**Visit note: motorized cuvette changer stage**

The customer builds diode-array spectrophotometers. Their users follow reactions in several samples at a set temperature, and change the cells by hand. They want a motorized changer stage that sets eight water-tempered cells into the light beam, one after another.

**What it must do**
- Take eight standard cells, 12.5 mm square and 45 mm tall. The light passes 8.5 mm above the cell's foot.
- Travel at 40 mm/s, and bring each cell back to the same place within 0.1 mm.
- Carry 0.2 kg of filled cells, water and hose, against up to 10 N of drag along the travel.
- Take tempering water at 2 bar from hoses of 5 mm bore, with a free passage of at least 3 mm.
- Survive a hand that leans on the holder at the last cell with 100 N.
- Keep spilt sample away from the electrics.

**Room**
- 370 mm long, 65 mm wide and 80 mm high, with all travel included, but without cells, hoses and cable.
- At most 2 kg.

**What it fits**
- The beam is level, 47.3 mm above the compartment floor, and crosses the unit's length.
- Two 4 mm pins stand in the floor: one under the beam, one 96 mm to its left.
- Two M4 holes lie 113 mm left and 67 mm right of the beam, 3 mm further along it than the pins. The screws must be reachable without taking the unit apart.
- The instrument has a two-phase stepper driver (24 V, 0.8 A a phase), 5 V for a sensor, and a nine-way D-sub socket at the right-hand end.

**Business**
- 150 units a year.
- Middle price class: it has to look and work like part of the instrument, but it is an accessory.
- Processes and suppliers are open.

# The design

Along the unit, y runs from the motor end to the cable end. Heights are from the deck, the top of the base plate.

## Design decisions

**1. A straight row at 16 mm pitch.** A 12.5 mm cell with 0.2 mm play and a 3.3 mm web gives 16 mm, so eight cells need 7 × 16 = 112 mm of travel. With 3 mm beyond each end cell the stroke is 118 mm. A turret would be shorter, but a beam through its centre also crosses the opposite cell, and its hoses would twist. At 40 mm/s the next cell arrives in 0.4 s plus ramps.

**2. One tall end and one low end.** The holder's underside is 28.5 mm above the deck. The motor needs a 35 mm cover, so the holder stops 2 mm short of it. The cable end gets a 27.5 mm cover, and the holder passes over it with 1 mm to spare. With a tall cover there too, the holder's end at y = 334, a 35 mm cover and a 13 mm cable gland would add up to 382 mm, over the 370 mm allowed. The beam therefore lies at y = 208.

**3. The motor sinks into the base.** The beam height leaves little room under the cells. A 35 mm motor standing on the deck would put the screw's axis at 17.5 mm, and the nut's 22 mm flange would touch the holder at 28.5 mm. A 4 mm well brings the axis down to 14 mm. A 42 mm motor on that axis would reach 7 mm down, through the 6 mm plate.

**4. A lead screw, not a belt.**
- A belt on a 16-tooth, 2 mm pitch pulley moves 32 mm a turn: 0.16 mm per full step, too coarse for 0.1 mm. It would pull only 0.07 N m / 5.1 mm = 14 N.
- A Tr 8 × 4 screw gives 4 mm / 200 = 0.02 mm a step, and needs 600 rpm for 40 mm/s.
- At an assumed 45% efficiency, 0.07 N m at rest gives 2π × 0.07 × 0.45 / 0.004 = 49 N. An estimated 0.04 N m at 600 rpm gives 28 N, against the 10 N needed.
- The nut has 0.1 mm of axial play, so every cell is approached from the same side.

**5. One fixed end, one floating end.** Two 625 bearings at the motor end take the thrust, between a shoulder and a retainer. A 685 at the far end slides in a through bore, so the screw can grow with heat. That 11 mm bore also lets the 8 mm screw in from the rear. An Oldham coupling lets the motor slide 1.8 mm forward and lift out.

**6. A 9 mm ball rail beside the screw.** Its block is 20 mm wide and passes 1 mm from the side strip. A 12 mm rail's block, 27 mm wide and 13 mm high, would reach under the screw and hit it. One long block carries the slide. A hand on the last pocket is 57.8 mm from its centre: 100 N × 57.8 mm = 5.8 N m in pitch, with 100 N × 22.5 mm = 2.3 N m in roll.

**7. Drilled water galleries.** The 134 × 33 × 28 mm block is 6061-T6 aluminium, for heat conduction. Water enters low, runs along a 5 mm gallery, rises through a cross hole and returns above, taking air with it. A milled channel under a lid would need a long pressure joint; drilling needs five round O-ring seats. A leaf of 0.1 mm spring steel presses each cell against the tempered wall.

**8. A heat break under the holder.** A 4 mm phenolic saddle, 38 × 36 mm, rests on about 0.001 m² of the carriage and passes about 0.3 W/mK × 0.001 m² / 0.004 m = 0.08 W/K towards the guide; screws and dowels add to that. Three M3 screws clamp the holder through it. With 100 N on the last pocket, 42 mm beyond the saddle's edge, the worst screw sees 4200 × 32 / (32² + 18² + 4²) = 99 N.

**9. Water falls clear of the board and the motor.** The cells stand in a trough whose outlet travels between y = 93 and 235. The only circuit board is under the rear cover, on spacers over a drained sump. The motor leads run in a groove with three drains. No wire goes to the slide: a vane on the carriage breaks the light in a photo-interrupter on the board, 1.5 mm beyond cell 1, and steps are counted from there.

**10. An aluminium base on a 3 mm pad.** A steel base would add about half a kilogram and use up the mass allowance. The pad keeps the drains open below and supports the base under the guide block at all eight cells. A hole and a slot in the base take the instrument's pins. Both M4 screws lie open from above with cell 5, 6 or 7 in the beam.

## Making, at 150 a year

No mould or die pays at this volume.
- **Milled 6061-T6, anodised:** base, bearing housing, motor plate, rear support, end wall, posts, carriage, floor plate, cell block. Seats that must agree are cut in one set-up.
- **Laser-cut:** pad (6061-T6), bearing retainer (stainless 304), wire clips (acetal).
- **Laser-cut and formed:** covers and side strips in 1.2 mm DC01, painted; home vane; cell springs.
- **Turned:** hose barbs and gallery plugs (6061-T6), bearing spacer (stainless 303).
- **Milled phenolic:** saddle.
- **Etched and soldered:** junction board.
- **Bought:** NEMA 14 motor, coupling, screw with nut, MGN9H guide, bearings, O-rings, interrupter, connectors, gland, cable, rubber buffers, fasteners.

## Assembly and service

1. Press the dowels into the base; fit pad, rail, buffers and posts.
2. Fit the housing with its bearings, then the rear support.
3. Fit nut and vane to the carriage, push its shoulder against the ball block and screw it down.
4. Turn the screw in from the rear; add spacer, locknut, rear bearing, and the coupling's rear hub and disc.
5. Lower the motor on its plate into the well and slide it into the coupling.
6. Fit end wall, gland, board and leads.
7. Seal the cell block and hold it at 1.5 × 2 = 3 bar for ten minutes, so that a weak seal shows here and not beside a user's hand. No block is released to take a user's hose before it has passed. The model's assembly order still says 2 bar and has to follow. Then add springs and floor plate.
8. Set saddle and holder on the carriage dowels and screw down from above.
9. Fit covers and strips, then the D-sub plug; home the slide and store eight positions.

For service, three screws free the holder. The motor comes out once the side strips and both covers are off, its leads are unplugged and unclipped, the earth wire is freed and the plate's two screws are out.

## Check against the brief

| Target | Verdict |
|---|---|
| Eight cells, beam at 47.3 mm | Met: 9 + 24.5 + 4 + 1.3 + 8.5 = 47.3 mm |
| Return within 0.1 mm | To be tested; one step is 0.02 mm |
| 40 mm/s with 0.2 kg against 10 N | To be tested; 28 N estimated |
| 2 bar | To be tested on every block |
| 5 mm hose, 3 mm passage | Met: 6 mm barb, narrowest bore 3.3 mm |
| 100 N on the holder | To be tested; the holder screws' load is modest, but the guide's moment rating, the tilt and the floor under the cells need confirming |
| Spills | To be tested |
| 370 × 65 × 80 mm | Met: 336 × 57.4 × 70.4 mm over gland and screw heads |
| 2 kg | To be weighed; 1.55 kg estimated |
| Pins, M4 screws, driver, socket | Places met: pin slot 96 mm left of the pin hole, M4 holes 113 mm left and 67 mm right, 11 − 8 = 3 mm further along; motor 0.8 A a phase; nine-way plug. Open: the customer must give the pins' height, which has to exceed the 3 mm pad; the sensor LED's resistor, (5 − 1.3) V / 20 mA = 185 Ω, isn't in the model yet |
| Middle price | Not costed |

Trade-offs I accept, and what stays open:
- There is no brake. A freshly greased screw does not lock itself, so the motor's holding current keeps the cell in place.
- Such a screw may stall at about 70 N. By estimate that squeezes a buffer 0.9 mm and leaves 0.45 mm between ball block and rear support. A finger between holder and motor cover would take the same force: I must ask the customer whether the instrument's lid stops the drive; if not, a guard is needed.
- The ball block is tapped only 3 mm deep, so the carriage screws engage 2.5 mm and need threadlocker.
- The lead screw is open to splashes.
- Each cell is pressed to the tempered wall on one face only; how near the sample comes to the water's temperature is to be measured.
- The floor under the cells is 1.3 mm thick, and its screws all lie behind them. A cell stands 15 mm out of the holder, so the leaning hand can put its 100 N on that floor. Its bending and the screws' pull must be worked out before release; if they fail, it needs more thickness or screws in front.

design.py (build123d, millimetres) builds the pieces and their assembly, and ends with product, the parts list, where each made piece names the folder of its shop programs. Its other words: bodies: what moves as one, the first standing still; joins: how the copies of a body hold; joints: a tree, each at 0 in the pose drawn; stops: copies that meet at the end of a range; couples: gears, screws, belts and cables; cables: drawn only; order: each copy with the way it comes from, and how far; show: about six seconds of the product at work; stands: false if it is held, hung or bolted down; mounted: what a wall, door or bench holds; part_of: the larger machine; yearly: how many are made in a year; spec: the ratings, loads, sizes and flows of such a product; drives: what moves each axis; tools: tool points with their payload; unit: two parts of one bought reducer or screw. Part 1 of 2:

FILE: design.py
"""Eight-position water-jacketed cuvette changer: a stepper and a lead screw index a row of cells through the beam.

y runs from the motor end to the cable end, x along the beam. Heights are taken from the deck, the top of the base plate.
"""

import math

from build123d import *


# Fasteners and edges
PITCH = {2: 0.4, 2.5: 0.45, 3: 0.5, 4: 0.7, 5: 0.8, 6: 1.0}
CLEAR = {2: 2.4, 2.5: 2.9, 3: 3.4, 4: 4.5}
COUNTERSINK = {2.5: 5.6, 3: 6.72}  # ISO 10642
COUNTERBORE_D, COUNTERBORE_DEPTH = 6.2, 3.3  # for M3
TAP_DEPTH, SIDE_TAP_DEPTH, SHORT_TAP_DEPTH = 7, 6.5, 5.5
DOWEL_D, DOWEL_LENGTH, DOWEL_SUNK = 3, 8, 4  # ISO 2338 m6
DOWEL_PRESS, DOWEL_SLIP = 2.97, 3.03  # reamed holes that grip a dowel, and that slide on it
EDGE, SEAM, LEAD_IN = 0.5, 0.3, 0.5

# Base plate and the pad that it stands on
BASE_L, BASE_W, BASE_T, BASE_CORNER = 328, 56, 6, 5
BEAM_Y = 208  # the host's beam
PAD_L, PAD_W, PAD_T, PAD_R = 70, 52, 3, 2
PAD_TONGUE_W, PAD_TONGUE_Y = 38, (-122, 77)  # from the beam; it runs on under the centre of mass, to the host's screws
DECK = PAD_T + BASE_T
PAD_SCREWS = [(x, y) for x in (-13, 13) for y in (-60, 40)]
HOST_HOLES, HOST_HEAD_D, HOST_HEAD_DEPTH = [(11, -113), (11, 67)], 8, 4.2  # the host's M4 screws: both lie open at cells 5, 6 and 7
HOST_PINS, PIN_SEAT_D, PIN_SLOT_L, PIN_CLEAR_D = [(8, 0), (8, -96)], 4.02, 6, 6  # a hole at the beam and a slot take the host's two 4 m6 pins
GROOVE_X, GROOVE_W, GROOVE_DEPTH, GROOVE_Y, GROOVE_R = 21.5, 5, 3, (26, 312), 2.3  # for the motor's leads
DRAIN_Y, DRAIN_L = (94, 278, 304), 14  # spills leave the groove through the base
CLIP_X, CLIP_Y, CLIP_L, CLIP_W, CLIP_T, CLIP_R = 15.5, (105, 160, 235), 12.5, 7, 1.5, 2

# Covers and side strips
SHEET_T, SHEET_R = 1.2, 1.2
RELIEF = 1.2  # notches beside the bends
COVER_W, COVER_GAP, COVER_SEAM = 50, 0.3, 0.2
INNER_W = COVER_W - 2 * SHEET_T
MOTOR_COVER_Y, MOTOR_COVER_L, MOTOR_COVER_H = 5, 75, 35
REAR_COVER_Y, REAR_COVER_L, REAR_COVER_H = 323, 35, 27.5
SIDE_SCREW_H = 12.2
POST_SCREW_Y, STRIP_SCREW_Y, WALL_SCREW_Y = 9.5, (75, 289.5), 318
STRIP_END, STRIP_LOW, STRIP_H, STRIP_TAB_H, STRIP_TAB_L, STRIP_FLANGE, STRIP_CORNER = 3, 0.8, 15.5, 15.2, 16, 5.5, 1.5
STRIP_L = STRIP_SCREW_Y[1] - STRIP_SCREW_Y[0] + 2 * STRIP_END
STRIP_Y = sum(STRIP_SCREW_Y) / 2
TONGUES, TONGUE_L, TONGUE_DEPTH = (-54, 0, 54), 12, 1  # they stand in slots of the base and take a hand's grip
SLOT_X, SLOT_W, SLOT_L, SLOT_DEPTH = (COVER_W + SHEET_T) / 2, 1.5, 15, 2
POST_W, POST_L, POST_H, POST_FEET = 5.6, 13, 16, (0, 7)
POST_X = (INNER_W - POST_W) / 2

# Motor: NEMA 14, pilot 22, four M3 on a square of 26, shaft 5 x 20
AXIS_H = 14
MOTOR_Y, MOTOR_W, MOTOR_L, MOTOR_PILOT, MOTOR_BOLTS = 34, 35, 26, 22, 26
MOTOR_SHAFT_D, MOTOR_SHAFT_L, FLAT = 5, 20, 0.5
MOTOR_HOLES = [(x * MOTOR_BOLTS / 2, AXIS_H + z * MOTOR_BOLTS / 2) for x in (-1, 1) for z in (-1, 1)]
OUTLET_X, OUTLET_Y, OUTLET_H = 20.5, 25.5, 11
WELL_W, WELL_Y, WELL_DEPTH, WELL_R = 36.4, (5.2, 43.5), 4, 2.6  # in the base

# Oldham coupling: its tongues are a light push fit in the disc, and meet their slots when both set screws point up
COUPLING_Y, COUPLING_D, HUB_L, DISC_T, KEY_W, KEY_H, KEY_LEAD_IN = 48.2, 16, 7, 4, 3, 1.4, 0.3
COUPLING_L = 2 * HUB_L + DISC_T

# Motor plate and bearing housing
WALL_H, WALL_CORNER = 25.9, 3
WALL_KNEE, WALL_EASE = 16, 0.5  # above the screws the rear walls draw back from the cover's bends
PLATE_T, PLATE_H, PLATE_CORNER, PLATE_SHOULDER_H = 6, 32, (4, 8), 3.5
PLATE_FOOT_W, PLATE_R, PLATE_TOE_R = WELL_W - 0.2, 3.2, 1  # the foot keys the plate in the well
PLATE_SCREWS = [(-20.7, 20), (20.7, 20)]  # reached from the front, over the posts
HOUSING_Y, HOUSING_L = MOTOR_Y + PLATE_T, 45.7
REBATE_X, REBATE_H = GROOVE_X - GROOVE_W / 2, 2  # the motor's leads slip out sideways here
WINDOW_W, WINDOW_L, WINDOW_R = 22, 34, 5.3  # room for the coupling and the locknut
HOUSING_SCREWS = [(x, y) for x in (-14.5, 14.5) for y in (11, 39.5)]
HOUSING_DOWELS = [(-14.5, 25), (14.5, 25)]
BEARING_BORE, BEARING_D, BEARING_W, SHOULDER_D = 5, 16, 5, 13  # two 625
BEARING_PROUD = 0.3  # the retainer clamps the outer rings at any width that they come in
RETAINER_W, RETAINER_T, RETAINER_R = 22, 1.5, 3
RETAINER_SCREWS = [(x, z) for x in (-7.8, 7.8) for z in (-7.8, 7.8)]
SPACER_D, SPACER_BORE, SPACER_L = 8, 5.1, 3
EARTH_X, EARTH_H = 20.5, 12

# Rear support and end wall
SUPPORT_Y, SUPPORT_T, SUPPORT_CORNER = 286.5, 8, 2.5
TAIL_BEARING_D = 11  # 685, which floats in a through bore; the lead screw goes in by it
SUPPORT_SCREWS, SUPPORT_DOWELS = (-13, 8), (-6.5, 1.5)
NOTCH_X, NOTCH_H, NOTCH_R = 15.5, 9.9, 2.2  # for the vane's finger and the motor's leads
END_WALL_T, END_WALL_SCREWS = 9, (-13, 13)
END_WALL_Y = REAR_COVER_Y - END_WALL_T
GLAND_H, GLAND_THREAD, GLAND_PITCH, GLAND_AF, GLAND_L = 15, 12, 1.5, 14, 13
CABLE_D = 6.5

# Rolled lead screw Tr 8 x 4 (P2), ISO 2904, two starts, right hand, measured from its shoulder; its flange nut, from the flange's seat
HOUSING_REAR = HOUSING_Y + HOUSING_L
SCREW_Y = HOUSING_REAR + BEARING_PROUD
SCREW_D, SCREW_ROOT, LEAD, STARTS, FLANK = 8, 5.5, 4, 2, 15
THREAD_PITCH = LEAD // STARTS
SCREW_L, THREAD_TO, TAIL_NECK_D = SUPPORT_Y - SCREW_Y, 194, 6.2
THREAD_FROM = -4.75  # the grooves run out over the shoulder
JOURNAL_L, LOCK_THREAD_TO, LOCK_RELIEF_D, LOCK_RELIEF_L = 10.5, 19.7, 3.7, 2
TIP_D, TIP_TO, TIP_FLAT_L = 4, 26.5, 6
TAIL_D, TAIL_L = BEARING_BORE - 0.02, 6.5  # bonded in its bearing with retaining compound
JOURNAL_D = BEARING_BORE
NUT_Y, NUT_FLANGE_D, NUT_FLANGE_T, NUT_HUB_L, NUT_PILOT_L = 166, 22, 3.5, 1.5, 10
NUT_D, NUT_BORE, NUT_ROOT, BACKLASH = 10.2, 6, 8.5, 0.1  # on these flanks the nut may lie 0.19 off the screw's line
NUT_SEAT_D, NUT_SEAT_L = NUT_D + 0.03, NUT_PILOT_L + 0.5  # a bored seat centres the nut
NUT_PCD, NUT_HOLE_D, NUT_TURN = 16, 3.5, -60
NUT_HOLES = [(NUT_PCD / 2 * math.cos(a), NUT_PCD / 2 * math.sin(a)) for a in (math.radians(NUT_TURN + 90 * k) for k in range(4))]
NUT_SCREWS = NUT_HOLES[:3]  # the ball block lies behind the fourth hole

# Guide: MGN9 rail with one long MGN9H block
RAIL_X, RAIL_Y, RAIL_L, RAIL_W, RAIL_H, RAIL_SEAT = -14, 91, 195, 9, 6.5, 0.5
RAIL_HOLES, RAIL_HEAD_DEPTH = [7.5 + 20 * k for k in range(10)], 3.5
RUNNER_W, RUNNER_L, RUNNER_STEEL_L, RUNNER_TOP, RUNNER_Y = 20, 39.9, 29.9, 10 - RAIL_SEAT, 20.2
RUNNER_HOLES = [(x, y) for x in (-7.5, 7.5) for y in (-8, 8)]

# Carriage, measured from the nut's seat
CARRIAGE_L, CARRIAGE_H, CARRIAGE_FAR, CARRIAGE_NEAR = 36, 24.5, -25, 13
EAR_X, EAR_T, EAR_LOW, EAR_CORNER = 18, 8.5, 4, 4.5
BODY_L, BODY_LOW, RIB_X, CARRIAGE_R, TUNNEL_D = 20, 14, -2, 4.2, 9.5
DATUM_X, DATUM_LOW = RAIL_X + RUNNER_W / 2, RUNNER_TOP - 2  # a shoulder lies against the ball block's reference side
FOOT_X, FOOT_H = RAIL_X - RUNNER_W / 2, RUNNER_TOP + 2.5
WAIST_X, WAIST_H = -19.5, 5.5  # the far strip's flange runs in this groove
FOOT_HEAD_D = 5  # for small-head screws, which pass beside the lead screw
FOOT_HOLES = [(RAIL_X + x, RUNNER_Y + y) for x, y in RUNNER_HOLES]
KEY_DOWELS, KEY_DOWEL_L, KEY_DOWEL_SUNK = [(-11, 3.5), (-11, 32.5)], 12, 5.5  # they set the row of cells along the rail
HOLDER_SCREWS, HOLDER_TAP_DEPTH = [(-16.5, y) for y in (4, 18, 32)], 9  # they draw the holder down, behind the cell block
SADDLE_T, SADDLE_DOWEL_HOLE = 4, 3.2

# Home vane, measured like the carriage. Its front edge lies against the ear, and its finger reaches under the rear cover
VANE_T, VANE_R, VANE_END, VANE_X, VANE_STEP = 0.8, 0.5, 32, (5.7, 13.2, 18.5), 3
VANE_SCREWS, VANE_HOLE, VANE_TAP_DEPTH = [(8.7, 12), (8.7, 17.5)], 2.2, 4.5
FINGER_END, FINGER_H, FINGER_R = 55, (5, 9), 0.5

# Cell block, measured from its middle. Pockets for 12.5 x 12.5 cuvettes, beam 8.5 above their floor
CELLS, CELL_PITCH = 8, 16
CELL_Y = [(k - (CELLS - 1) / 2) * CELL_PITCH for k in range(CELLS)]
HOLDER_Y, HOLDER_L, HOLDER_FAR, HOLDER_NEAR, HOLDER_CORNER = 188, 134, -13, 20, 1.5
FLOOR_H, FLOOR_T, BLOCK_T = CARRIAGE_H + SADDLE_T, 4, 28
BLOCK_H = FLOOR_H + FLOOR_T
LUG_Y, LUG_R = (NUT_Y - HOLDER_Y, NUT_Y + CARRIAGE_L - HOLDER_Y), 5.2  # the floor plate reaches out over the carriage
TOP_STEP, MOUTH = 0.8, 0.6  # the row of pockets lies a step below the jacket's wall; the cells' lead-in
RIM_H = BLOCK_T - TOP_STEP
POCKET_X, POCKET_W, POCKET_L = 8.5, 14, 12.7
CORNER_HOLE_D, CORNER_HOLE_IN = 3.5, 1.2  # drilled reliefs clear the cells' corners
TROUGH_W, TROUGH_L, TROUGH_DEPTH, TROUGH_R = 15, 129, 2.7, 2.2
OUTFALL_Y, OUTFALL_W, OUTFALL_L = -44, 6, 24  # drains the trough, ahead of the nut and far from the board
APERTURE_D, APERTURE_H = 5.5, 8.5 - TROUGH_DEPTH
FAR_APERTURE_D = 4.5  # leaves a wall of 1.6 to the lower gallery
FLOOR_SCREWS = [(-8.5, y) for y in (-62, 0, 62)] + [(-2.5, y) for y in (-16, 16)]
FLOOR_DOWELS, FLOOR_DOWEL_OUT = [(-9.5, -32), (-9.5, 32)], 2.5
PORT_X, PORT_H, PORT_THREAD, PORT_DEPTH = -4.5, (12.2, 22.6), 6, 9.5
PORT_RELIEF_D, PORT_RELIEF_L = 6.2, 2.5  # clears the barb's plain shank
GALLERY_D, RISER, RISER_WINDOW_D = 5, (-5.5, 48), 10  # the riser's plug stands in a window of the floor plate
BUNG_HEAD_D, BUNG_HEAD_T, BUNG_AF, BUNG_SOCKET_L = 9.5, 1.5, 3.05, 3  # gallery plugs: the block's alloy, the barbs' thread and O-ring
BUNG_DRILL_D, BUNG_DRILL_L = 3, 4  # room for the broach's chips
SEAL_D, SEAL_DEPTH, SEAL_CORD = 8.6, 0.8, 1  # O-ring 6 x 1
BARB_FLANGE_D, BARB_FLANGE_T, BARB_COLLAR_D, BARB_COLLAR_L, BARB_AF = 10, 2, 8, 3, 7
BARB_SEAL_L = 1.5  # plain shank for the O-ring
BARB_L, BARB_STEM_D, BARB_D, BARB_TIP_D, BARB_CONE_L, BARB_BORE, BARB_THREAD_L = 14.5, 5.2, 6, 5, 4, 3.3, 8  # for hose of 5 bore

# Cell spring, measured from the near top edge of its pocket
LEAF_T, LEAF_R, LEAF_W, LEAF_L, LEAF_LEAN, LEAF_TAIL_LEAN = 0.1, 0.8, 8, 11, 11, 17
LEAF_PRELOAD = 3  # degrees by which the knee is bent further than it sits
LEAF_TAB_X, LEAF_TAB_L, LEAF_SCREWS = (0.5, 4.5), 12, [(2.4, -4), (2.4, 4)]
LEAF_TAB_W, LEAF_HOLE = 3.9, 2.2
LEAF_X, LEAF_TAP_DEPTH = POCKET_X + POCKET_W / 2, 5

# Stroke: from cell 8, at the cable end, to cell 1 in the beam, and on to the buffers
OVERTRAVEL = 3
STATIONS = [BEAM_Y - HOLDER_Y - y for y in CELL_Y]
STROKE = (STATIONS[-1] - OVERTRAVEL, STATIONS[0] + OVERTRAVEL)
BUFFER_D, BUFFER_H, BUFFER_X, BUSH_D = 8, 7, (14.5, 12.5), 4.5  # rubber sleeves on steel bushes
BUFFER_Y = (NUT_Y + STROKE[0] - BUFFER_D / 2, NUT_Y + EAR_T + STROKE[1] + BUFFER_D / 2)
BUFFERS = list(zip(BUFFER_X, BUFFER_Y))

# Junction board, measured from its middle. It stands on spacers over a drained sump under the rear cover
BOARD_T, BOARD_SPACER_L, BOARD_R, BOARD_HOLE = 1.6, 3, 1, 2.2
SUMP_W, SUMP_Y, SUMP_DEPTH = 46, (295, 313.5), 1.5
BOARD_H = BOARD_SPACER_L - SUMP_DEPTH
BOARD_TOP = BOARD_H + BOARD_T
JUNCTION, JUNCTION_HOLES = (0, 304.5), [(-18.5, 5.2), (-1, 5.2)]
JUNCTION_OUTLINE = [(x, y, BOARD_R) for x, y in ((-22, -9), (23, -9), (23, -2.5), (18, -2.5), (18, 9), (-22, 9))]  # the motor's leads rise in its notch
HOME = STATIONS[0] + OVERTRAVEL / 2  # the finger breaks the light half way between cell 1 and the buffer
INTERRUPTER_AT = (VANE_X[2] - JUNCTION[0], NUT_Y + FINGER_END + HOME - JUNCTION[1])
INTERRUPTER_W, INTERRUPTER_L, INTERRUPTER_H, INTERRUPTER_SLOT = 8, 4.2, 5.2, 4  # 1.6 clear on each side of the finger
HEADERS = {"host": ((-9, -4), 9), "motor": ((10, 4.5), 5)}  # JST PH: place and ways
HEADER_PITCH, MATED_H = 2, 8

PLUG_AT, PLUG_TURN, PLUG_ROLL = (86.2, 345.8, 9.4), -15, -5
HOOD_W, HOOD_T, HOOD_WALL, JACK_X = 31, 15, 1.5, 12.5
JACKET_END, PIN_CUP_L = -19.5, 7
HOOD_OUTLINE = [(15.5, 0), (15.5, 29, 7), (-5, 35.5), (-8.5, 34.5), (-11, 38), (-22, 38, 2.5), (-22, 20), (-15.5, 18), (-15.5, 0)]
HOOD_ROOM = [(10, 0.5), (10, 26), (0, 31.5), (-8, 33), (-20, 34), (-20, 26), (-10, 20), (-10, 0.5)]
HOOD_SCREWS, NECK_Y, NECK_D, NECK_X, BOOT_L = [(-7.5, 16.5), (7.5, 16.5)], 30, 14, -27, 8

UP, DOWN, AFT, FORE, NEAR, FAR = (0, 0, 1), (0, 0, -1), (0, 1, 0), (0, -1, 0), (1, 0, 0), (-1, 0, 0)
SUNK, RAISED = (Align.CENTER, Align.CENTER, Align.MAX), (Align.CENTER, Align.CENTER, Align.MIN)


# Features


def facing(way, points):
    """Places on a face that looks that way."""
    return [Location(Plane(origin=p, x_dir=(0, 1, 0) if way[0] else (1, 0, 0), z_dir=way)) for p in points]


def across(y):
    """The sketch plane (x, height) at y."""
    return Plane.XZ.offset(-y)


def along(x):
    """The sketch plane (y, height) at x."""
    return Plane.YZ.offset(x)


def brick(xs, ys, zs, mode=Mode.ADD):
    with Locations((min(xs), min(ys), min(zs))):
        Box(abs(xs[1] - xs[0]), abs(ys[1] - ys[0]), abs(zs[1] - zs[0]), align=Align.MIN, mode=mode)


def both(width):
    return -width / 2, width / 2


def drill(places, d, depth):
    with Locations(*places):
        Cylinder(d / 2, depth, align=SUNK, mode=Mode.SUBTRACT)


def tap(places, d, depth=TAP_DEPTH):
    """A blind thread, drilled three pitches deeper."""
    drill(places, d, depth)
    drill(places, d - PITCH[d], depth + 3 * PITCH[d])


def countersink(places, d, head_d):
    with Locations(*places):
        Cone(d / 2, head_d / 2, (head_d - d) / 2, align=SUNK, mode=Mode.SUBTRACT)


def seat(places, d, depth, lead_in=LEAD_IN):
    """A reamed or bored hole with a lead-in."""
    drill(places, d, depth)
    countersink(places, d, d + 2 * lead_in)


def dowel_seat(places, d, depth):
    """A blind reamed hole, with room for chips under it."""
    seat(places, d, depth + 0.5, 0.3)
    drill(places, DOWEL_D - 0.2, depth + 1.5)


def hex_socket(z, af, depth):
    with BuildSketch(Plane.XY.offset(z)) as socket:
        RegularPolygon(af / 2, 6, major_radius=False)
    extrude(socket.sketch, -depth, mode=Mode.SUBTRACT)


def outline(corners):
    """A face through corners (x, y) or (x, y, radius)."""
    with BuildSketch() as sketch:
        with BuildLine():
            Polyline(*[c[:2] for c in corners], close=True)
        make_face()
        for x, y, radius in (c for c in corners if len(c) == 3):
            fillet(sketch.vertices().sort_by_distance((x, y, 0))[0], radius)
    return sketch.sketch


def cut_corners(xs, ys, corner):
    """The corners of a rectangle whose own corners are cut off."""
    (x0, x1), (y0, y1), c = xs, ys, corner
    return [(x0 + c, y0), (x1 - c, y0), (x1, y0 + c), (x1, y1 - c), (x1 - c, y1), (x0 + c, y1), (x0, y1 - c), (x0, y0 + c)]


def mirrored(half):
    """The corners of a symmetric outline, from those of one half."""
    return half + [(-c[0], *c[1:]) for c in reversed(half)]


def bent(points, thickness, radius):
    """The section of a strip, bent along its middle line."""
    with BuildSketch() as sketch:
        with BuildLine():
            FilletPolyline(*points, radius=radius + thickness / 2)
        trace(line_width=thickness)
    return sketch.sketch


def turned(profile):
    """A solid of revolution about z through (diameter, z)."""
    with BuildPart() as part:
        with BuildSketch(Plane.XZ):
            add(outline([(d / 2, z) for d, z in profile]))
        revolve(axis=Axis.Z)
    return part.part


def thread_turn(r0, r1, width):
    """One turn of a trapezoidal thread's groove, from z = 0 on +x: its floor lies at r0, and it is width wide on the pitch line."""
    middle = (SCREW_D - THREAD_PITCH / 2) / 2
    half = lambda r: width / 2 + (r - middle) * math.copysign(math.tan(math.radians(FLANK)), r1 - r0)
    with BuildPart() as part:
        with BuildSketch(Plane.XZ):
            add(outline([(r0, -half(r0)), (r1, -half(r1)), (r1, half(r1)), (r0, half(r0))]))
        sweep(path=Edge.make_helix(LEAD, LEAD, middle), is_frenet=True)
    return part.part


# Frame

BASE_OUTLINE = cut_corners(both(BASE_W), (0, BASE_L), BASE_CORNER)
HOUSING_FEET = [(x, HOUSING_Y + y) for x, y in HOUSING_SCREWS]
SUPPORT_FEET = [(x, SUPPORT_Y + SUPPORT_T / 2) for x in SUPPORT_SCREWS]
END_WALL_FEET = [(x, END_WALL_Y + END_WALL_T / 2) for x in END_WALL_SCREWS]
POST_HOLES = [(x, POST_SCREW_Y + y) for x in (-POST_X, POST_X) for y in POST_FEET]
BASE_DOWELS = [(x, HOUSING_Y + y) for x, y in HOUSING_DOWELS] + [(x, SUPPORT_Y + SUPPORT_T / 2) for x in SUPPORT_DOWELS]
BOARD_FEET = [(JUNCTION[0] + x, JUNCTION[1] + y) for x, y in JUNCTION_HOLES]
PIN_HOLE, PIN_SLOT = [(x, BEAM_Y + y) for x, y in HOST_PINS]
BASE_THREADS = {
    3: [(RAIL_X, RAIL_Y + y) for y in RAIL_HOLES] + [(x, BEAM_Y + y) for x, y in PAD_SCREWS] + BUFFERS,
    2.5: [(CLIP_X, y) for y in CLIP_Y],
    2: BOARD_FEET,
}
SLOTS = [(x, STRIP_Y + y) for x in (-SLOT_X, SLOT_X) for y in TONGUES]
RAIL_SEAT_W, RAIL_SEAT_Y, RAIL_SEAT_R = RAIL_W + 0.05, (RAIL_Y - 3, RAIL_Y + RAIL_L + 3), 2.6


def make_base_plate():
    top = lambda points: facing(UP, [(x, y, 0) for x, y in points])
    under = lambda points: facing(DOWN, [(x, y, -BASE_T) for x, y in points])
    with BuildPart() as part:
        extrude(outline(BASE_OUTLINE), BASE_T, dir=DOWN)
        chamfer(part.edges().group_by(Axis.Z)[-1], EDGE)
        for x, width, (y0, y1), radius, depth in (
            (0, WELL_W, WELL_Y, WELL_R, WELL_DEPTH),
            (RAIL_X, RAIL_SEAT_W, RAIL_SEAT_Y, RAIL_SEAT_R, RAIL_SEAT),
            (GROOVE_X, GROOVE_W, GROOVE_Y, GROOVE_R, GROOVE_DEPTH),
            (0, SUMP_W, SUMP_Y, WELL_R, SUMP_DEPTH),
        ):
            with BuildSketch():
                with Locations((x, (y0 + y1) / 2)):
                    RectangleRounded(width, y1 - y0, radius)
            extrude(amount=-depth, mode=Mode.SUBTRACT)
        with BuildSketch():
            with Locations(*SLOTS):
                SlotOverall(SLOT_L, SLOT_W, rotation=90)
        extrude(amount=-SLOT_DEPTH, mode=Mode.SUBTRACT)
        with BuildSketch():
            with Locations(*[(GROOVE_X, y) for y in DRAIN_Y]):
                RectangleRounded(GROOVE_W, DRAIN_L, GROOVE_R)
        extrude(amount=-BASE_T, mode=Mode.SUBTRACT)
        with BuildSketch():
            with Locations(PIN_HOLE):
                Circle(PIN_SEAT_D / 2)
            with Locations(PIN_SLOT):
                SlotOverall(PIN_SLOT_L, PIN_SEAT_D, rotation=90)
        extrude(amount=-BASE_T, mode=Mode.SUBTRACT)
        chamfer(part.edges(Select.LAST).group_by(Axis.Z)[0], LEAD_IN)
        for d, points in BASE_THREADS.items():
            drill(top(points), d, BASE_T)
        seat(top(BASE_DOWELS), DOWEL_PRESS, BASE_T, 0.3)
        host = top([(x, BEAM_Y + y) for x, y in HOST_HOLES])
        drill(host, CLEAR[4], BASE_T)
        drill(host, HOST_HEAD_D, HOST_HEAD_DEPTH)
        drill(under(HOUSING_FEET + SUPPORT_FEET + END_WALL_FEET), CLEAR[3], BASE_T)
        drill(under(HOUSING_FEET + SUPPORT_FEET), COUNTERBORE_D, COUNTERBORE_DEPTH)
        countersink(under(END_WALL_FEET), CLEAR[3], COUNTERSINK[3])
        drill(under(POST_HOLES), CLEAR[2.5], BASE_T)
        countersink(under(POST_HOLES), CLEAR[2.5], COUNTERSINK[2.5])
    return part.part


PAD_OUTLINE = mirrored([(x / 2, y, PAD_R) for x, y in (
    (PAD_TONGUE_W, PAD_TONGUE_Y[0]), (PAD_TONGUE_W, -PAD_L / 2), (PAD_W, -PAD_L / 2), (PAD_W, PAD_L / 2), (PAD_TONGUE_W, PAD_L / 2), (PAD_TONGUE_W, PAD_TONGUE_Y[1]),
)])


def make_mounting_pad():
    with BuildPart() as part:
        with BuildSketch():
            add(outline(PAD_OUTLINE))
            with Locations(*HOST_HOLES):
                Circle(CLEAR[4] / 2, mode=Mode.SUBTRACT)
            with Locations(*HOST_PINS):
                Circle(PIN_CLEAR_D / 2, mode=Mode.SUBTRACT)
        extrude(amount=PAD_T)
        screws = facing(DOWN, [(x, y, 0) for x, y in PAD_SCREWS])
        drill(screws, CLEAR[3], PAD_T)
        countersink(screws, CLEAR[3], COUNTERSINK[3])
    return part.part


def side_holes(y):
    """Where the covers' screws enter a wall."""
    return facing(NEAR, [(INNER_W / 2, y, SIDE_SCREW_H)]) + facing(FAR, [(-INNER_W / 2, y, SIDE_SCREW_H)])


HOUSING_REAR_HOLES = [(x, AXIS_H + z) for x, z in RETAINER_SCREWS] + [(EARTH_X, EARTH_H)]
HOUSING_OUTLINE = mirrored([(INNER_W / 2, 0), (INNER_W / 2, WALL_H - WALL_CORNER), (INNER_W / 2 - WALL_CORNER, WALL_H)])


def make_bearing_housing():
    rear = lambda points: facing(AFT, [(x, HOUSING_L, z) for x, z in points])
    front = lambda points: facing(FORE, [(x, 0, z) for x, z in points])
    under = lambda points: facing(DOWN, [(x, y, 0) for x, y in points])
    with BuildPart() as part:
        extrude(across(0) * outline(HOUSING_OUTLINE), HOUSING_L, dir=AFT)
        with BuildSketch():
            RectangleRounded(WINDOW_W, 2 * WINDOW_L, WINDOW_R)
        extrude(amount=WALL_H, mode=Mode.SUBTRACT)
        drill(rear([(0, AXIS_H)]), SHOULDER_D, HOUSING_L)
        seat(rear([(0, AXIS_H)]), BEARING_D, 2 * BEARING_W - BEARING_PROUD)
        brick((REBATE_X, INNER_W / 2), (0, HOUSING_L), (0, REBATE_H), Mode.SUBTRACT)
        tap(rear(HOUSING_REAR_HOLES), 2.5, SHORT_TAP_DEPTH)
        tap(front(PLATE_SCREWS), 3)
        tap(under(HOUSING_SCREWS), 3)
        dowel_seat(under(HOUSING_DOWELS), DOWEL_SLIP, DOWEL_LENGTH - DOWEL_SUNK)
        tap(side_holes(STRIP_SCREW_Y[0] - HOUSING_Y), 2.5, SIDE_TAP_DEPTH)
    return part.part


def plate_outline():
    """The motor plate: its foot reaches down into the base's well."""
    x, foot = INNER_W / 2, PLATE_FOOT_W / 2
    return mirrored([(foot, -WELL_DEPTH, PLATE_TOE_R), (foot, PLATE_SHOULDER_H, PLATE_R), (x, PLATE_SHOULDER_H), (x, PLATE_H - PLATE_CORNER[1]), (x - PLATE_CORNER[0], PLATE_H)])


def make_motor_plate():
    rear = lambda points: facing(AFT, [(x, PLATE_T, z) for x, z in points])
    with BuildPart() as part:
        extrude(across(0) * outline(plate_outline()), PLATE_T, dir=AFT)
        seat(facing(FORE, [(0, 0, AXIS_H)]), MOTOR_PILOT, PLATE_T)
        drill(rear(MOTOR_HOLES + PLATE_SCREWS), CLEAR[3], PLATE_T)
        drill(rear(MOTOR_HOLES), COUNTERBORE_D, COUNTERBORE_DEPTH)
    return part.part


def support_outline():
    x = INNER_W / 2
    return [(-x, 0), (NOTCH_X, 0), (NOTCH_X, NOTCH_H, NOTCH_R), (x, NOTCH_H), *mirrored([(x, WALL_KNEE), (x - WALL_EASE, WALL_H, SUPPORT_CORNER)])]


def make_rear_support():
    under = lambda xs: facing(DOWN, [(x, SUPPORT_T / 2, 0) for x in xs])
    with BuildPart() as part:
        extrude(across(0) * outline(support_outline()), SUPPORT_T, dir=AFT)
        chamfer(part.edges().group_by(Axis.Y)[0], EDGE)
        seat(facing(FORE, [(0, 0, AXIS_H)]) + facing(AFT, [(0, SUPPORT_T, AXIS_H)]), TAIL_BEARING_D, SUPPORT_T)
        tap(under(SUPPORT_SCREWS), 3)
        dowel_seat(under(SUPPORT_DOWELS), DOWEL_SLIP, DOWEL_LENGTH - DOWEL_SUNK)
        tap(side_holes(STRIP_SCREW_Y[1] - SUPPORT_Y), 2.5, SIDE_TAP_DEPTH)
    return part.part


END_WALL_OUTLINE = mirrored([(INNER_W / 2, 0), (INNER_W / 2, WALL_KNEE), (INNER_W / 2 - WALL_EASE, WALL_H, SHEET_R)])


def make_end_wall():
    with BuildPart() as part:
        extrude(across(0) * outline(END_WALL_OUTLINE), END_WALL_T, dir=AFT)
        drill(facing(AFT, [(0, END_WALL_T, GLAND_H)]), GLAND_THREAD, END_WALL_T)
        tap(facing(DOWN, [(x, END_WALL_T / 2, 0) for x in END_WALL_SCREWS]), 3)
        tap(side_holes(WALL_SCREW_Y - END_WALL_Y), 2.5, SIDE_TAP_DEPTH)
    return part.part


POST_Y = (POST_FEET[1] - POST_L) / 2, (POST_FEET[1] + POST_L) / 2


def make_cover_post():
    with BuildPart() as part:
        brick(both(POST_W), POST_Y, (0, POST_H))
        tap(facing(DOWN, [(0, y, 0) for y in POST_FEET]), 2.5, SHORT_TAP_DEPTH)
        drill(facing(NEAR, [(POST_W / 2, 0, SIDE_SCREW_H)]), 2.5, POST_W)
    return part.part


def make_wire_clip():
    with BuildPart() as part:
        with BuildSketch():
            with Locations(((CLIP_L - CLIP_W) / 2, 0)):
                RectangleRounded(CLIP_L, CLIP_W, CLIP_R)
            Circle(CLEAR[2.5] / 2, mode=Mode.SUBTRACT)
        extrude(amount=CLIP_T)
    return part.part


# Covers

BEND = SHEET_R + SHEET_T
FLAP_W = COVER_W - 2 * (BEND + RELIEF)


def cover_section(height):
    x, top = (COVER_W - SHEET_T) / 2, height - SHEET_T / 2
    return bent([(-x, COVER_GAP), (-x, top), (x, top), (x, COVER_GAP)], SHEET_T, SHEET_R)


def make_motor_cover():
    """A top with two sides, and a front flap that hides their edges."""
    top, side_from = MOTOR_COVER_H - SHEET_T / 2, SHEET_T + COVER_SEAM
    with BuildPart() as part:
        extrude(across(side_from) * cover_section(MOTOR_COVER_H), MOTOR_COVER_L - side_from, dir=AFT)
        brick(both(COVER_W - 2 * BEND), (0, BEND + EDGE), (0, MOTOR_COVER_H), Mode.SUBTRACT)
        extrude(along(-FLAP_W / 2) * bent([(SHEET_T / 2, COVER_GAP), (SHEET_T / 2, top), (2 * BEND, top)], SHEET_T, SHEET_R), FLAP_W, dir=NEAR)
        brick(both(COVER_W), (0, SHEET_T), (COVER_GAP, MOTOR_COVER_H - BEND - COVER_SEAM))
        drill(facing(NEAR, [(COVER_W / 2, y - MOTOR_COVER_Y, SIDE_SCREW_H) for y in (POST_SCREW_Y, STRIP_SCREW_Y[0])]), CLEAR[2.5], COVER_W)
    return part.part


def make_rear_cover():
    """A channel, measured from its rear edge; the end wall closes it."""
    with BuildPart() as part:
        extrude(across(0) * cover_section(REAR_COVER_H), REAR_COVER_L, dir=FORE)
        with BuildSketch(along(0)):
            with Locations((WALL_SCREW_Y - REAR_COVER_Y, SIDE_SCREW_H)):
                Circle(CLEAR[2.5] / 2)
            with Locations((-REAR_COVER_L, SIDE_SCREW_H)):  # open slots under the strips
                SlotCenterToCenter(2 * (REAR_COVER_L - REAR_COVER_Y + STRIP_SCREW_Y[1]), CLEAR[2.5])
        extrude(amount=COVER_W, both=True, mode=Mode.SUBTRACT)
    return part.part


FLANGE_L = STRIP_L - 2 * (STRIP_TAB_L + RELIEF)
STRIP_RELIEF_H = STRIP_H - BEND - EDGE


def make_side_strip():
    end, tab = STRIP_L / 2, STRIP_L / 2 - STRIP_TAB_L
    rear = [(end, STRIP_LOW), (end, STRIP_TAB_H, STRIP_CORNER), (tab, STRIP_TAB_H), (tab, STRIP_RELIEF_H)]
    with BuildPart() as part:
        with BuildSketch(along(0)):
            add(outline(mirrored(rear)))
            with Locations(*[(y, -TONGUE_DEPTH) for y in TONGUES]):
                Rectangle(TONGUE_L, TONGUE_DEPTH + STRIP_LOW, align=(Align.CENTER, Align.MIN))
            with Locations((STRIP_END - end, SIDE_SCREW_H), (end - STRIP_END, SIDE_SCREW_H)):
                Circle(CLEAR[2.5] / 2, mode=Mode.SUBTRACT)
        extrude(amount=SHEET_T)
        top = STRIP_H - SHEET_T / 2
        flange = bent([(SHEET_T / 2, STRIP_LOW), (SHEET_T / 2, top), (SHEET_T - STRIP_FLANGE, top)], SHEET_T, SHEET_R)
        extrude(across(-FLANGE_L / 2) * flange, FLANGE_L, dir=AFT)
    return part.part


# Drive

SCREW_PROFILE = [
    (0, -TIP_TO), (TIP_D - 0.6, -TIP_TO), (TIP_D, 0.3 - TIP_TO), (TIP_D, -LOCK_THREAD_TO), (JOURNAL_D, 0.5 - LOCK_THREAD_TO),
    (JOURNAL_D, -JOURNAL_L - LOCK_RELIEF_L), (LOCK_RELIEF_D, -JOURNAL_L - LOCK_RELIEF_L), (LOCK_RELIEF_D, -JOURNAL_L), (JOURNAL_D, -JOURNAL_L),
    (JOURNAL_D, 0), (SCREW_D - 0.6, 0), (SCREW_D, 0.3), (SCREW_D, THREAD_TO), (TAIL_NECK_D, THREAD_TO), (TAIL_NECK_D, SCREW_L), (TAIL_D, SCREW_L),
    (TAIL_D, SCREW_L + TAIL_L - 0.5), (TAIL_D - 1, SCREW_L + TAIL_L), (0, SCREW_L + TAIL_L),
]


def make_lead_screw():
    """Bought with its nut; the supplier machines its ends."""
    with BuildPart() as part:
        add(turned(SCREW_PROFILE))
        with Locations(*[(0, 0, THREAD_FROM + z) for z in range(0, int(SCREW_L) + 2 * LEAD, THREAD_PITCH)]):
            add(thread_turn(SCREW_ROOT / 2, SCREW_D / 2 + 0.3, THREAD_PITCH / 2), mode=Mode.SUBTRACT)
        brick(both(TIP_D), (FLAT - TIP_D / 2, -TIP_D), (-TIP_TO, TIP_FLAT_L - TIP_TO), Mode.SUBTRACT)
    return part.part


NUT_FROM = -NUT_FLANGE_T - NUT_HUB_L
NUT_GROOVE_FROM = NUT_FROM - 2 * LEAD + (SCREW_Y + THREAD_FROM + THREAD_PITCH / 2 - NUT_Y - NUT_FROM) % THREAD_PITCH


def make_lead_nut():
    with BuildPart() as part:
        add(turned([
            (NUT_BORE, NUT_FROM), (NUT_D - 0.6, NUT_FROM), (NUT_D, NUT_FROM + 0.3), (NUT_D, -NUT_FLANGE_T), (NUT_FLANGE_D - 0.6, -NUT_FLANGE_T),
            (NUT_FLANGE_D, 0.3 - NUT_FLANGE_T), (NUT_FLANGE_D, 0), (NUT_D, 0), (NUT_D, NUT_PILOT_L - LEAD_IN), (NUT_D - 2 * LEAD_IN, NUT_PILOT_L), (NUT_BORE, NUT_PILOT_L),
        ]))
        with Locations(*[(0, 0, NUT_GROOVE_FROM + z) for z in range(0, int(NUT_PILOT_L - NUT_FROM) + 3 * LEAD, THREAD_PITCH)]):
            add(thread_turn(NUT_ROOT / 2, NUT_BORE / 2 - 0.3, THREAD_PITCH / 2 + BACKLASH), mode=Mode.SUBTRACT)
        drill(facing(UP, [(x, -z, 0) for x, z in NUT_HOLES]), NUT_HOLE_D, NUT_FLANGE_T)
    return part.part


def make_bearing_retainer():
    with BuildPart() as part:
        with BuildSketch():
            RectangleRounded(RETAINER_W, RETAINER_W, RETAINER_R)
            Circle(SHOULDER_D / 2, mode=Mode.SUBTRACT)
            with Locations(*RETAINER_SCREWS):
                Circle(CLEAR[2.5] / 2, mode=Mode.SUBTRACT)
        extrude(amount=RETAINER_T)
    return part.part


def make_sleeve(d, bore, length):
    with BuildPart() as part:
        Cylinder(d / 2, length, align=RAISED)
        Cylinder(bore / 2, length, align=RAISED, mode=Mode.SUBTRACT)
    return part.part


def make_bearing_spacer():
    return make_sleeve(SPACER_D, SPACER_BORE, SPACER_L)


# Slide

CARRIAGE_OUTLINE = [
    (CARRIAGE_FAR, 0), (EAR_X, 0), (EAR_X, EAR_T), (CARRIAGE_NEAR, EAR_T, CARRIAGE_R), (CARRIAGE_NEAR, BODY_L),
    (RIB_X, BODY_L, CARRIAGE_R), (RIB_X, CARRIAGE_L), (CARRIAGE_FAR, CARRIAGE_L),
]


def make_carriage():
    top = lambda points: facing(UP, [(x, y, CARRIAGE_H) for x, y in points])
    with BuildPart() as part:
        extrude(Plane.XY.offset(EAR_LOW) * outline(CARRIAGE_OUTLINE), CARRIAGE_H - EAR_LOW, dir=UP)
        brick((CARRIAGE_FAR, EAR_X), (EAR_T, CARRIAGE_L), (0, DATUM_LOW), Mode.SUBTRACT)
        brick((CARRIAGE_FAR, DATUM_X), (0, CARRIAGE_L), (0, RUNNER_TOP), Mode.SUBTRACT)
        extrude(outline([(RIB_X, EAR_T, CARRIAGE_R), (EAR_X, EAR_T), (EAR_X, CARRIAGE_L), (RIB_X, CARRIAGE_L)]), BODY_LOW, dir=UP, mode=Mode.SUBTRACT)
        brick((CARRIAGE_FAR, FOOT_X), (0, CARRIAGE_L), (0, FOOT_H), Mode.SUBTRACT)
        brick((CARRIAGE_FAR, WAIST_X), (0, CARRIAGE_L), (FOOT_H, FOOT_H + WAIST_H), Mode.SUBTRACT)
        corner = [(EAR_X, CARRIAGE_H - EAR_CORNER), (EAR_X, CARRIAGE_H), (EAR_X - EAR_CORNER, CARRIAGE_H)]
        extrude(across(0) * outline(corner), BODY_L, dir=AFT, mode=Mode.SUBTRACT)
        bore = facing(FORE, [(0, 0, AXIS_H)])
        drill(bore, TUNNEL_D, CARRIAGE_L)
        seat(bore, NUT_SEAT_D, NUT_SEAT_L)
        tap(facing(FORE, [(x, 0, AXIS_H + z) for x, z in NUT_SCREWS]), 3, SHORT_TAP_DEPTH)
        drill(top(FOOT_HOLES), CLEAR[3], CARRIAGE_H)
        drill(top(FOOT_HOLES), FOOT_HEAD_D, CARRIAGE_H - FOOT_H)
        dowel_seat(top(KEY_DOWELS), DOWEL_PRESS, KEY_DOWEL_SUNK)
        tap(top(HOLDER_SCREWS), 3, HOLDER_TAP_DEPTH)
        tap(facing(DOWN, [(x, y, BODY_LOW) for x, y in VANE_SCREWS]), 2, VANE_TAP_DEPTH)
    return part.part


def make_insulating_saddle():
    """A flat plate, pressed between carriage and floor plate."""
    top = lambda points: facing(UP, [(x, y, SADDLE_T) for x, y in points])
    with BuildPart() as part:
        brick((CARRIAGE_FAR, CARRIAGE_NEAR), (0, CARRIAGE_L), (0, SADDLE_T))
        drill(top(HOLDER_SCREWS), CLEAR[3], SADDLE_T)
        drill(top(KEY_DOWELS), SADDLE_DOWEL_HOLE, SADDLE_T)
    return part.part


VANE_LINE = [(VANE_X[0], -VANE_T / 2), (VANE_X[1], -VANE_T / 2), (VANE_X[1], -VANE_T / 2 - VANE_STEP), (VANE_X[2], -VANE_T / 2 - VANE_STEP), (VANE_X[2], FINGER_H[0] - BODY_LOW)]


def make_home_vane():
    low, high = (h - BODY_LOW for h in FINGER_H)
    with BuildPart() as part:
        extrude(across(EAR_T) * bent(VANE_LINE, VANE_T, VANE_R), VANE_END - EAR_T, dir=AFT)
        finger = [(VANE_END, low), (FINGER_END, low, FINGER_R), (FINGER_END, high, FINGER_R), (VANE_END, high)]
        extrude(along(VANE_X[2] - VANE_T / 2) * outline(finger), VANE_T, dir=NEAR)
        drill(facing(UP, [(x, y, 0) for x, y in VANE_SCREWS]), VANE_HOLE, VANE_T)
    return part.part


HOLDER_OUTLINE = cut_corners((HOLDER_FAR, HOLDER_NEAR), both(HOLDER_L), HOLDER_CORNER)
FLOOR_OUTLINE = [*HOLDER_OUTLINE[:-1], (HOLDER_FAR, LUG_Y[1], LUG_R), (CARRIAGE_FAR, LUG_Y[1], HOLDER_CORNER), (CARRIAGE_FAR, LUG_Y[0], HOLDER_CORNER), (HOLDER_FAR, LUG_Y[0], LUG_R), HOLDER_OUTLINE[-1]]
LUG_SCREWS, LUG_DOWELS = ([(x, y + LUG_Y[0]) for x, y in places] for places in (HOLDER_SCREWS, KEY_DOWELS))
POCKETS = [(POCKET_X, y) for y in CELL_Y]
CORNER_HOLES = [(x + dx, y + dy) for x, y in POCKETS for dy in both(POCKET_L - 2 * CORNER_HOLE_IN) for dx in both(POCKET_W - 2 * CORNER_HOLE_IN)]
STEP_X = POCKET_X - POCKET_W / 2 - MOUTH
LEAF_HOLES = [(LEAF_X + x, cell + y) for cell in CELL_Y for x, y in LEAF_SCREWS]


def make_floor_plate():
    top = lambda points: facing(UP, [(x, y, FLOOR_T) for x, y in points])
    under = lambda points: facing(DOWN, [(x, y, 0) for x, y in points])
    with BuildPart() as part:
        extrude(outline(FLOOR_OUTLINE), FLOOR_T, dir=UP)
        chamfer(part.edges().group_by(Axis.Z)[-1], SEAM)
        with BuildSketch(Plane.XY.offset(FLOOR_T)):
            with Locations((POCKET_X, 0)):
                RectangleRounded(TROUGH_W, TROUGH_L, TROUGH_R)
        extrude(amount=-TROUGH_DEPTH, mode=Mode.SUBTRACT)
        with BuildSketch():
            with Locations((POCKET_X, OUTFALL_Y)):
                RectangleRounded(OUTFALL_W, OUTFALL_L, TROUGH_R)
            with Locations(RISER):
                Circle(RISER_WINDOW_D / 2)
        extrude(amount=FLOOR_T, mode=Mode.SUBTRACT)
        drill(top(LUG_SCREWS + FLOOR_SCREWS), CLEAR[3], FLOOR_T)
        countersink(under(FLOOR_SCREWS), CLEAR[3], COUNTERSINK[3])
        dowel_seat(top(FLOOR_DOWELS), DOWEL_SLIP, FLOOR_DOWEL_OUT)
        seat(under(LUG_DOWELS), DOWEL_SLIP, FLOOR_T, 0.3)
    return part.part


def make_cell_block():
    under = lambda points: facing(DOWN, [(x, y, 0) for x, y in points])
    with BuildPart() as part:
        extrude(outline(HOLDER_OUTLINE), BLOCK_T, dir=UP)
        chamfer(part.edges().group_by(Axis.Z)[-1], EDGE)
        step = [(STEP_X, RIM_H), (HOLDER_NEAR, RIM_H), (HOLDER_NEAR, BLOCK_T), (STEP_X - TOP_STEP, BLOCK_T)]
        extrude(across(-HOLDER_L / 2) * outline(step), HOLDER_L, dir=AFT, mode=Mode.SUBTRACT)
        chamfer(part.edges().filter_by_position(Axis.Z, RIM_H - 0.01, RIM_H + 0.01).filter_by_position(Axis.X, POCKET_X, HOLDER_NEAR), SEAM)
        with BuildSketch():
            with Locations(*POCKETS):
                Rectangle(POCKET_W, POCKET_L)
            with Locations(*CORNER_HOLES):
                Circle(CORNER_HOLE_D / 2)
        extrude(amount=BLOCK_T, mode=Mode.SUBTRACT)
        with BuildSketch(Plane.XY.offset(RIM_H - MOUTH)):
            with Locations(*POCKETS):
                Rectangle(POCKET_W, POCKET_L)
        extrude(amount=MOUTH, taper=-45, mode=Mode.SUBTRACT)
        apertures = facing(NEAR, [(HOLDER_NEAR, y, APERTURE_H) for y in CELL_Y])
        drill(apertures, APERTURE_D, HOLDER_NEAR - POCKET_X)
        drill(apertures, FAR_APERTURE_D, HOLDER_NEAR - HOLDER_FAR)
        tap(facing(UP, [(x, y, RIM_H) for x, y in LEAF_HOLES]), 2, LEAF_TAP_DEPTH)
        # The jacket: in by the lower gallery, up the riser, out by the upper one. All five mouths have an O-ring's seat
        ports = facing(FORE, [(PORT_X, -HOLDER_L / 2, z) for z in PORT_H])
        mouths = ports + facing(AFT, [(PORT_X, HOLDER_L / 2, z) for z in PORT_H]) + under([RISER])
        drill(ports, GALLERY_D, HOLDER_L)
        drill(under([RISER]), GALLERY_D, PORT_H[1])
        drill(mouths, PORT_THREAD, PORT_DEPTH)
        drill(mouths, PORT_RELIEF_D, PORT_RELIEF_L)
        drill(mouths, SEAL_D, SEAL_DEPTH)
        tap(under(FLOOR_SCREWS), 3, SHORT_TAP_DEPTH)
        dowel_seat(under(FLOOR_DOWELS), DOWEL_PRESS, DOWEL_LENGTH - FLOOR_DOWEL_OUT)
    return part.part


def leaf_line():
    """The spring's middle line: tab, leaf and tail. The tail bears on the pocket's wall, and the bow stands 0.85 into the cuvette's room and presses with 2 N."""
    lean, back = math.radians(LEAF_LEAN), math.radians(LEAF_TAIL_LEAN)
    knee = (LEAF_TAB_X[0] - (LEAF_R + LEAF_T / 2) * math.tan((math.pi / 2 - lean) / 2), LEAF_T / 2)
    nose = (knee[0] - LEAF_L * math.sin(lean), knee[1] - LEAF_L * math.cos(lean))
    return [(LEAF_TAB_X[1], LEAF_T / 2), knee, nose, (-LEAF_T / 2, nose[1] + (nose[0] + LEAF_T / 2) / math.tan(back))]


def make_cell_spring():
    with BuildPart() as part:
        extrude(across(-LEAF_W / 2) * bent(leaf_line(), LEAF_T, LEAF_R), LEAF_W, dir=AFT)
        brick((LEAF_TAB_X[1] - LEAF_TAB_W, LEAF_TAB_X[1]), both(LEAF_TAB_L), (0, LEAF_T))
        drill(facing(UP, [(x, y, LEAF_T) for x, y in LEAF_SCREWS]), LEAF_HOLE, LEAF_T)
    return part.part


BARB_NECK = BARB_FLANGE_T + BARB_COLLAR_L


def make_hose_barb():
    with BuildPart() as part:
        add(turned([
            (BARB_BORE, -BARB_THREAD_L), (PORT_THREAD - 1.2, -BARB_THREAD_L), (PORT_THREAD, 0.6 - BARB_THREAD_L), (PORT_THREAD, 0),
            (BARB_FLANGE_D, 0), (BARB_FLANGE_D, BARB_FLANGE_T), (BARB_COLLAR_D, BARB_FLANGE_T), (BARB_COLLAR_D, BARB_NECK),
            (BARB_STEM_D, BARB_NECK), (BARB_STEM_D, BARB_L - BARB_CONE_L), (BARB_D, BARB_L - BARB_CONE_L), (BARB_D, BARB_L - BARB_CONE_L + 1), (BARB_TIP_D, BARB_L), (BARB_BORE, BARB_L),
        ]))
        for side in (-1, 1):
            brick((side * BARB_AF / 2, side * BARB_FLANGE_D), both(BARB_FLANGE_D), (BARB_FLANGE_T, BARB_NECK), Mode.SUBTRACT)
    return part.part


def make_gallery_plug():
    """Its head seats on the block, and squeezes the O-ring by a fifth."""
    with BuildPart() as part:
        add(turned([
            (0, -BARB_THREAD_L), (PORT_THREAD - 1.2, -BARB_THREAD_L), (PORT_THREAD, 0.6 - BARB_THREAD_L), (PORT_THREAD, 0),
            (BUNG_HEAD_D, 0), (BUNG_HEAD_D, BUNG_HEAD_T - EDGE), (BUNG_HEAD_D - 2 * EDGE, BUNG_HEAD_T), (0, BUNG_HEAD_T),
        ]))
        drill([Pos(0, 0, BUNG_HEAD_T)], BUNG_DRILL_D, BUNG_DRILL_L)
        hex_socket(BUNG_HEAD_T, BUNG_AF, BUNG_SOCKET_L)
    return part.part


# Board


def make_junction_board():
    with BuildPart() as part:
        with BuildSketch():
            add(outline(JUNCTION_OUTLINE))
            with Locations(*JUNCTION_HOLES):
                Circle(BOARD_HOLE / 2, mode=Mode.SUBTRACT)
        extrude(amount=BOARD_T)
    return part.part


# Bought parts


def shank(d, length):
    return [(0, -length), (0.76 * d, -length), (d, 0.12 * d - length)]

def make_cap_screw(d, length):
    head, af = {2.5: (4.5, 2), 3: (5.5, 2.5)}[d]
    with BuildPart() as part:
        add(turned(shank(d, length) + [(d, 0), (head, 0), (head, 0.9 * d), (head - 0.2 * d, d), (0, d)]))
        hex_socket(d, af, 0.55 * d)
    return part.part


def make_small_head_screw():
    with BuildPart() as part:
        add(turned(shank(3, 5) + [(3, 0), (4.5, 0), (4.5, 1.3), (4.1, 1.5), (0, 1.5)]))
        hex_socket(1.5, 1.5, 1.3)
    return part.part


def make_button_screw(d, length):
    head, high, af = {2.5: (4.7, 1.4, 1.5), 3: (5.7, 1.65, 2)}[d]
    with BuildPart() as part:
        add(turned(shank(d, length) + [(d, 0), (head, 0), (head, 0.15 * high), (0.8 * head, 0.65 * high), (0.45 * head, high), (0, high)]))
        hex_socket(high, af, 0.6 * high)
    return part.part


def make_countersunk_screw(d, length):
    with BuildPart() as part:
        add(turned(shank(d, length) + [(d, (d - COUNTERSINK[d]) / 2), (COUNTERSINK[d], 0), (0, 0)]))
        hex_socket(0, {2.5: 1.5, 3: 2}[d], 0.4 * d)
    return part.part


def make_pan_screw(length):
    with BuildPart() as part:
        add(turned(shank(2, length) + [(2, 0), (4, 0), (4, 1.6), (0, 1.6)]))
        fillet(part.edges().group_by(Axis.Z)[-1], 0.85)
        brick(both(2), both(0.5), (0.7, 1.6), Mode.SUBTRACT)
        brick(both(0.5), both(2), (0.7, 1.6), Mode.SUBTRACT)
    return part.part


def make_set_screw(d, length):
    with BuildPart() as part:
        add(turned(shank(d, length) + [(d, 0), (0, 0)]))
        hex_socket(0, d / 2, 1.9)
    return part.part


def make_dowel(length):
    with BuildPart() as part:
        Cylinder(DOWEL_D / 2, length, align=RAISED)
        chamfer(part.edges().filter_by(GeomType.CIRCLE), 0.3)
    return part.part


def make_locknut():
    with BuildPart() as part:
        with BuildSketch():
            RegularPolygon(4, 6, major_radius=False)
        extrude(amount=4.7)
        Cylinder(3.7, 6.2, align=RAISED)
        Cylinder(JOURNAL_D / 2, 6.2, align=RAISED, mode=Mode.SUBTRACT)
    return part.part


def make_o_ring():
    with BuildPart() as part:
        Torus((PORT_THREAD + SEAL_CORD) / 2, SEAL_CORD / 2)
    return part.part


def make_motor_case():
    """Its face lies at z = 0, and +y points down."""
    with BuildPart() as part:
        for z0, z1, corner in ((-MOTOR_L, 8 - MOTOR_L, 2.5), (8 - MOTOR_L, -7, 5), (-7, 0, 2.5)):
            extrude(Plane.XY.offset(z0) * outline(cut_corners(both(MOTOR_W), both(MOTOR_W), corner)), z1 - z0, dir=UP)
        Cylinder((MOTOR_PILOT - 0.04) / 2, 2, align=RAISED)
        brick((MOTOR_W / 2, OUTLET_X + 2), (AXIS_H - OUTLET_H - 5, AXIS_H - OUTLET_H), (OUTLET_Y - MOTOR_Y - 3.5, OUTLET_Y - MOTOR_Y + 3.5))
        drill([Pos(0, 0, 2)], MOTOR_SHAFT_D + 0.06, MOTOR_L)
        drill([Pos(0, 0, -7)], 18.4, MOTOR_L - 15)
        drill([Pos(x, AXIS_H - z, 0) for x, z in MOTOR_HOLES], 3, 4.5)
    return part.part


def make_motor_rotor():
    with BuildPart() as part:
        add(turned([(0, 2.1 - MOTOR_L), (MOTOR_SHAFT_D, 2.1 - MOTOR_L), (MOTOR_SHAFT_D, 8.1 - MOTOR_L), (18, 8.1 - MOTOR_L), (18, -7.1), (MOTOR_SHAFT_D, -7.1),
                    (MOTOR_SHAFT_D, MOTOR_SHAFT_L - 0.4), (MOTOR_SHAFT_D - 0.8, MOTOR_SHAFT_L), (0, MOTOR_SHAFT_L)]))
        brick(both(MOTOR_SHAFT_D), (FLAT - MOTOR_SHAFT_D / 2, -MOTOR_SHAFT_D), (4, MOTOR_SHAFT_L), Mode.SUBTRACT)
    return part.part


def make_coupling_hub(bore, upright):
    """Its outer face lies at z = 0, and +y points down."""
    with BuildPart() as part:
        Cylinder(COUPLING_D / 2, HUB_L + KEY_H, align=RAISED)
        with BuildSketch(Plane.XY.offset(HUB_L)):
            Circle(COUPLING_D)
            Rectangle(2 * COUPLING_D, KEY_W, rotation=90 * upright, mode=Mode.SUBTRACT)
        extrude(amount=KEY_H, mode=Mode.SUBTRACT)
        chamfer(part.edges().group_by(Axis.Z)[-1].filter_by(GeomType.LINE), KEY_LEAD_IN)
        seat(facing(DOWN, [(0, 0, 0)]), bore + 0.02, HUB_L + KEY_H, 0.3)
        drill(facing(FORE, [(0, -COUPLING_D / 2, HUB_L / 2)]), 3, COUPLING_D / 2)
    return part.part


def make_coupling_disc():
    with BuildPart() as part:
        Cylinder(COUPLING_D / 2, DISC_T, align=RAISED)
        brick(both(KEY_W), both(COUPLING_D), (0, KEY_H + 0.1), Mode.SUBTRACT)
        brick(both(COUPLING_D), both(KEY_W), (DISC_T - KEY_H - 0.1, DISC_T), Mode.SUBTRACT)
    return part.part


def make_rail():
    with BuildPart() as part:
        brick(both(RAIL_W), (0, RAIL_L), (0, RAIL_H))
        chamfer(part.edges().filter_by(Axis.Y), 0.3)
        drill(facing(FORE, [(x, 0, RAIL_H - 1.8) for x in both(RAIL_W + 0.4)]), 1.6, RAIL_L)
        holes = facing(UP, [(0, y, RAIL_H) for y in RAIL_HOLES])
        drill(holes, 3.5, RAIL_H)
        drill(holes, 6, RAIL_HEAD_DEPTH)
    return part.part


def make_ball_block():
    top = RUNNER_TOP + RAIL_SEAT
    with BuildPart() as part:
        brick(both(RUNNER_W), both(RUNNER_STEEL_L), (2, top))
        brick(both(RUNNER_W - 0.4), both(RUNNER_L), (2.2, top - 0.3))
        brick(both(RAIL_W + 0.08), both(RUNNER_L), (0, RAIL_H + 0.04), Mode.SUBTRACT)
        with Locations(*facing(FORE, [(x, 0, RAIL_H - 1.8) for x in both(RAIL_W + 0.4)])):
            Cylinder(0.76, RUNNER_L)
        drill(facing(UP, [(x, y, top) for x, y in RUNNER_HOLES]), 3, 3)
    return part.part


def make_gland():
    with BuildPart() as part:
        add(turned([(0, -END_WALL_T), (GLAND_THREAD, -END_WALL_T), (GLAND_THREAD, 0), (13, 0), (13, GLAND_L - 1.5), (10, GLAND_L), (0, GLAND_L)]))
        for z, high in ((0, 3), (4.5, 7)):
            with BuildSketch(Plane.XY.offset(z)):
                RegularPolygon(GLAND_AF / 2, 6, major_radius=False, rotation=30)
            extrude(amount=high)
        drill([Pos(0, 0, GLAND_L)], CABLE_D + 0.1, GLAND_L + END_WALL_T)
    return part.part
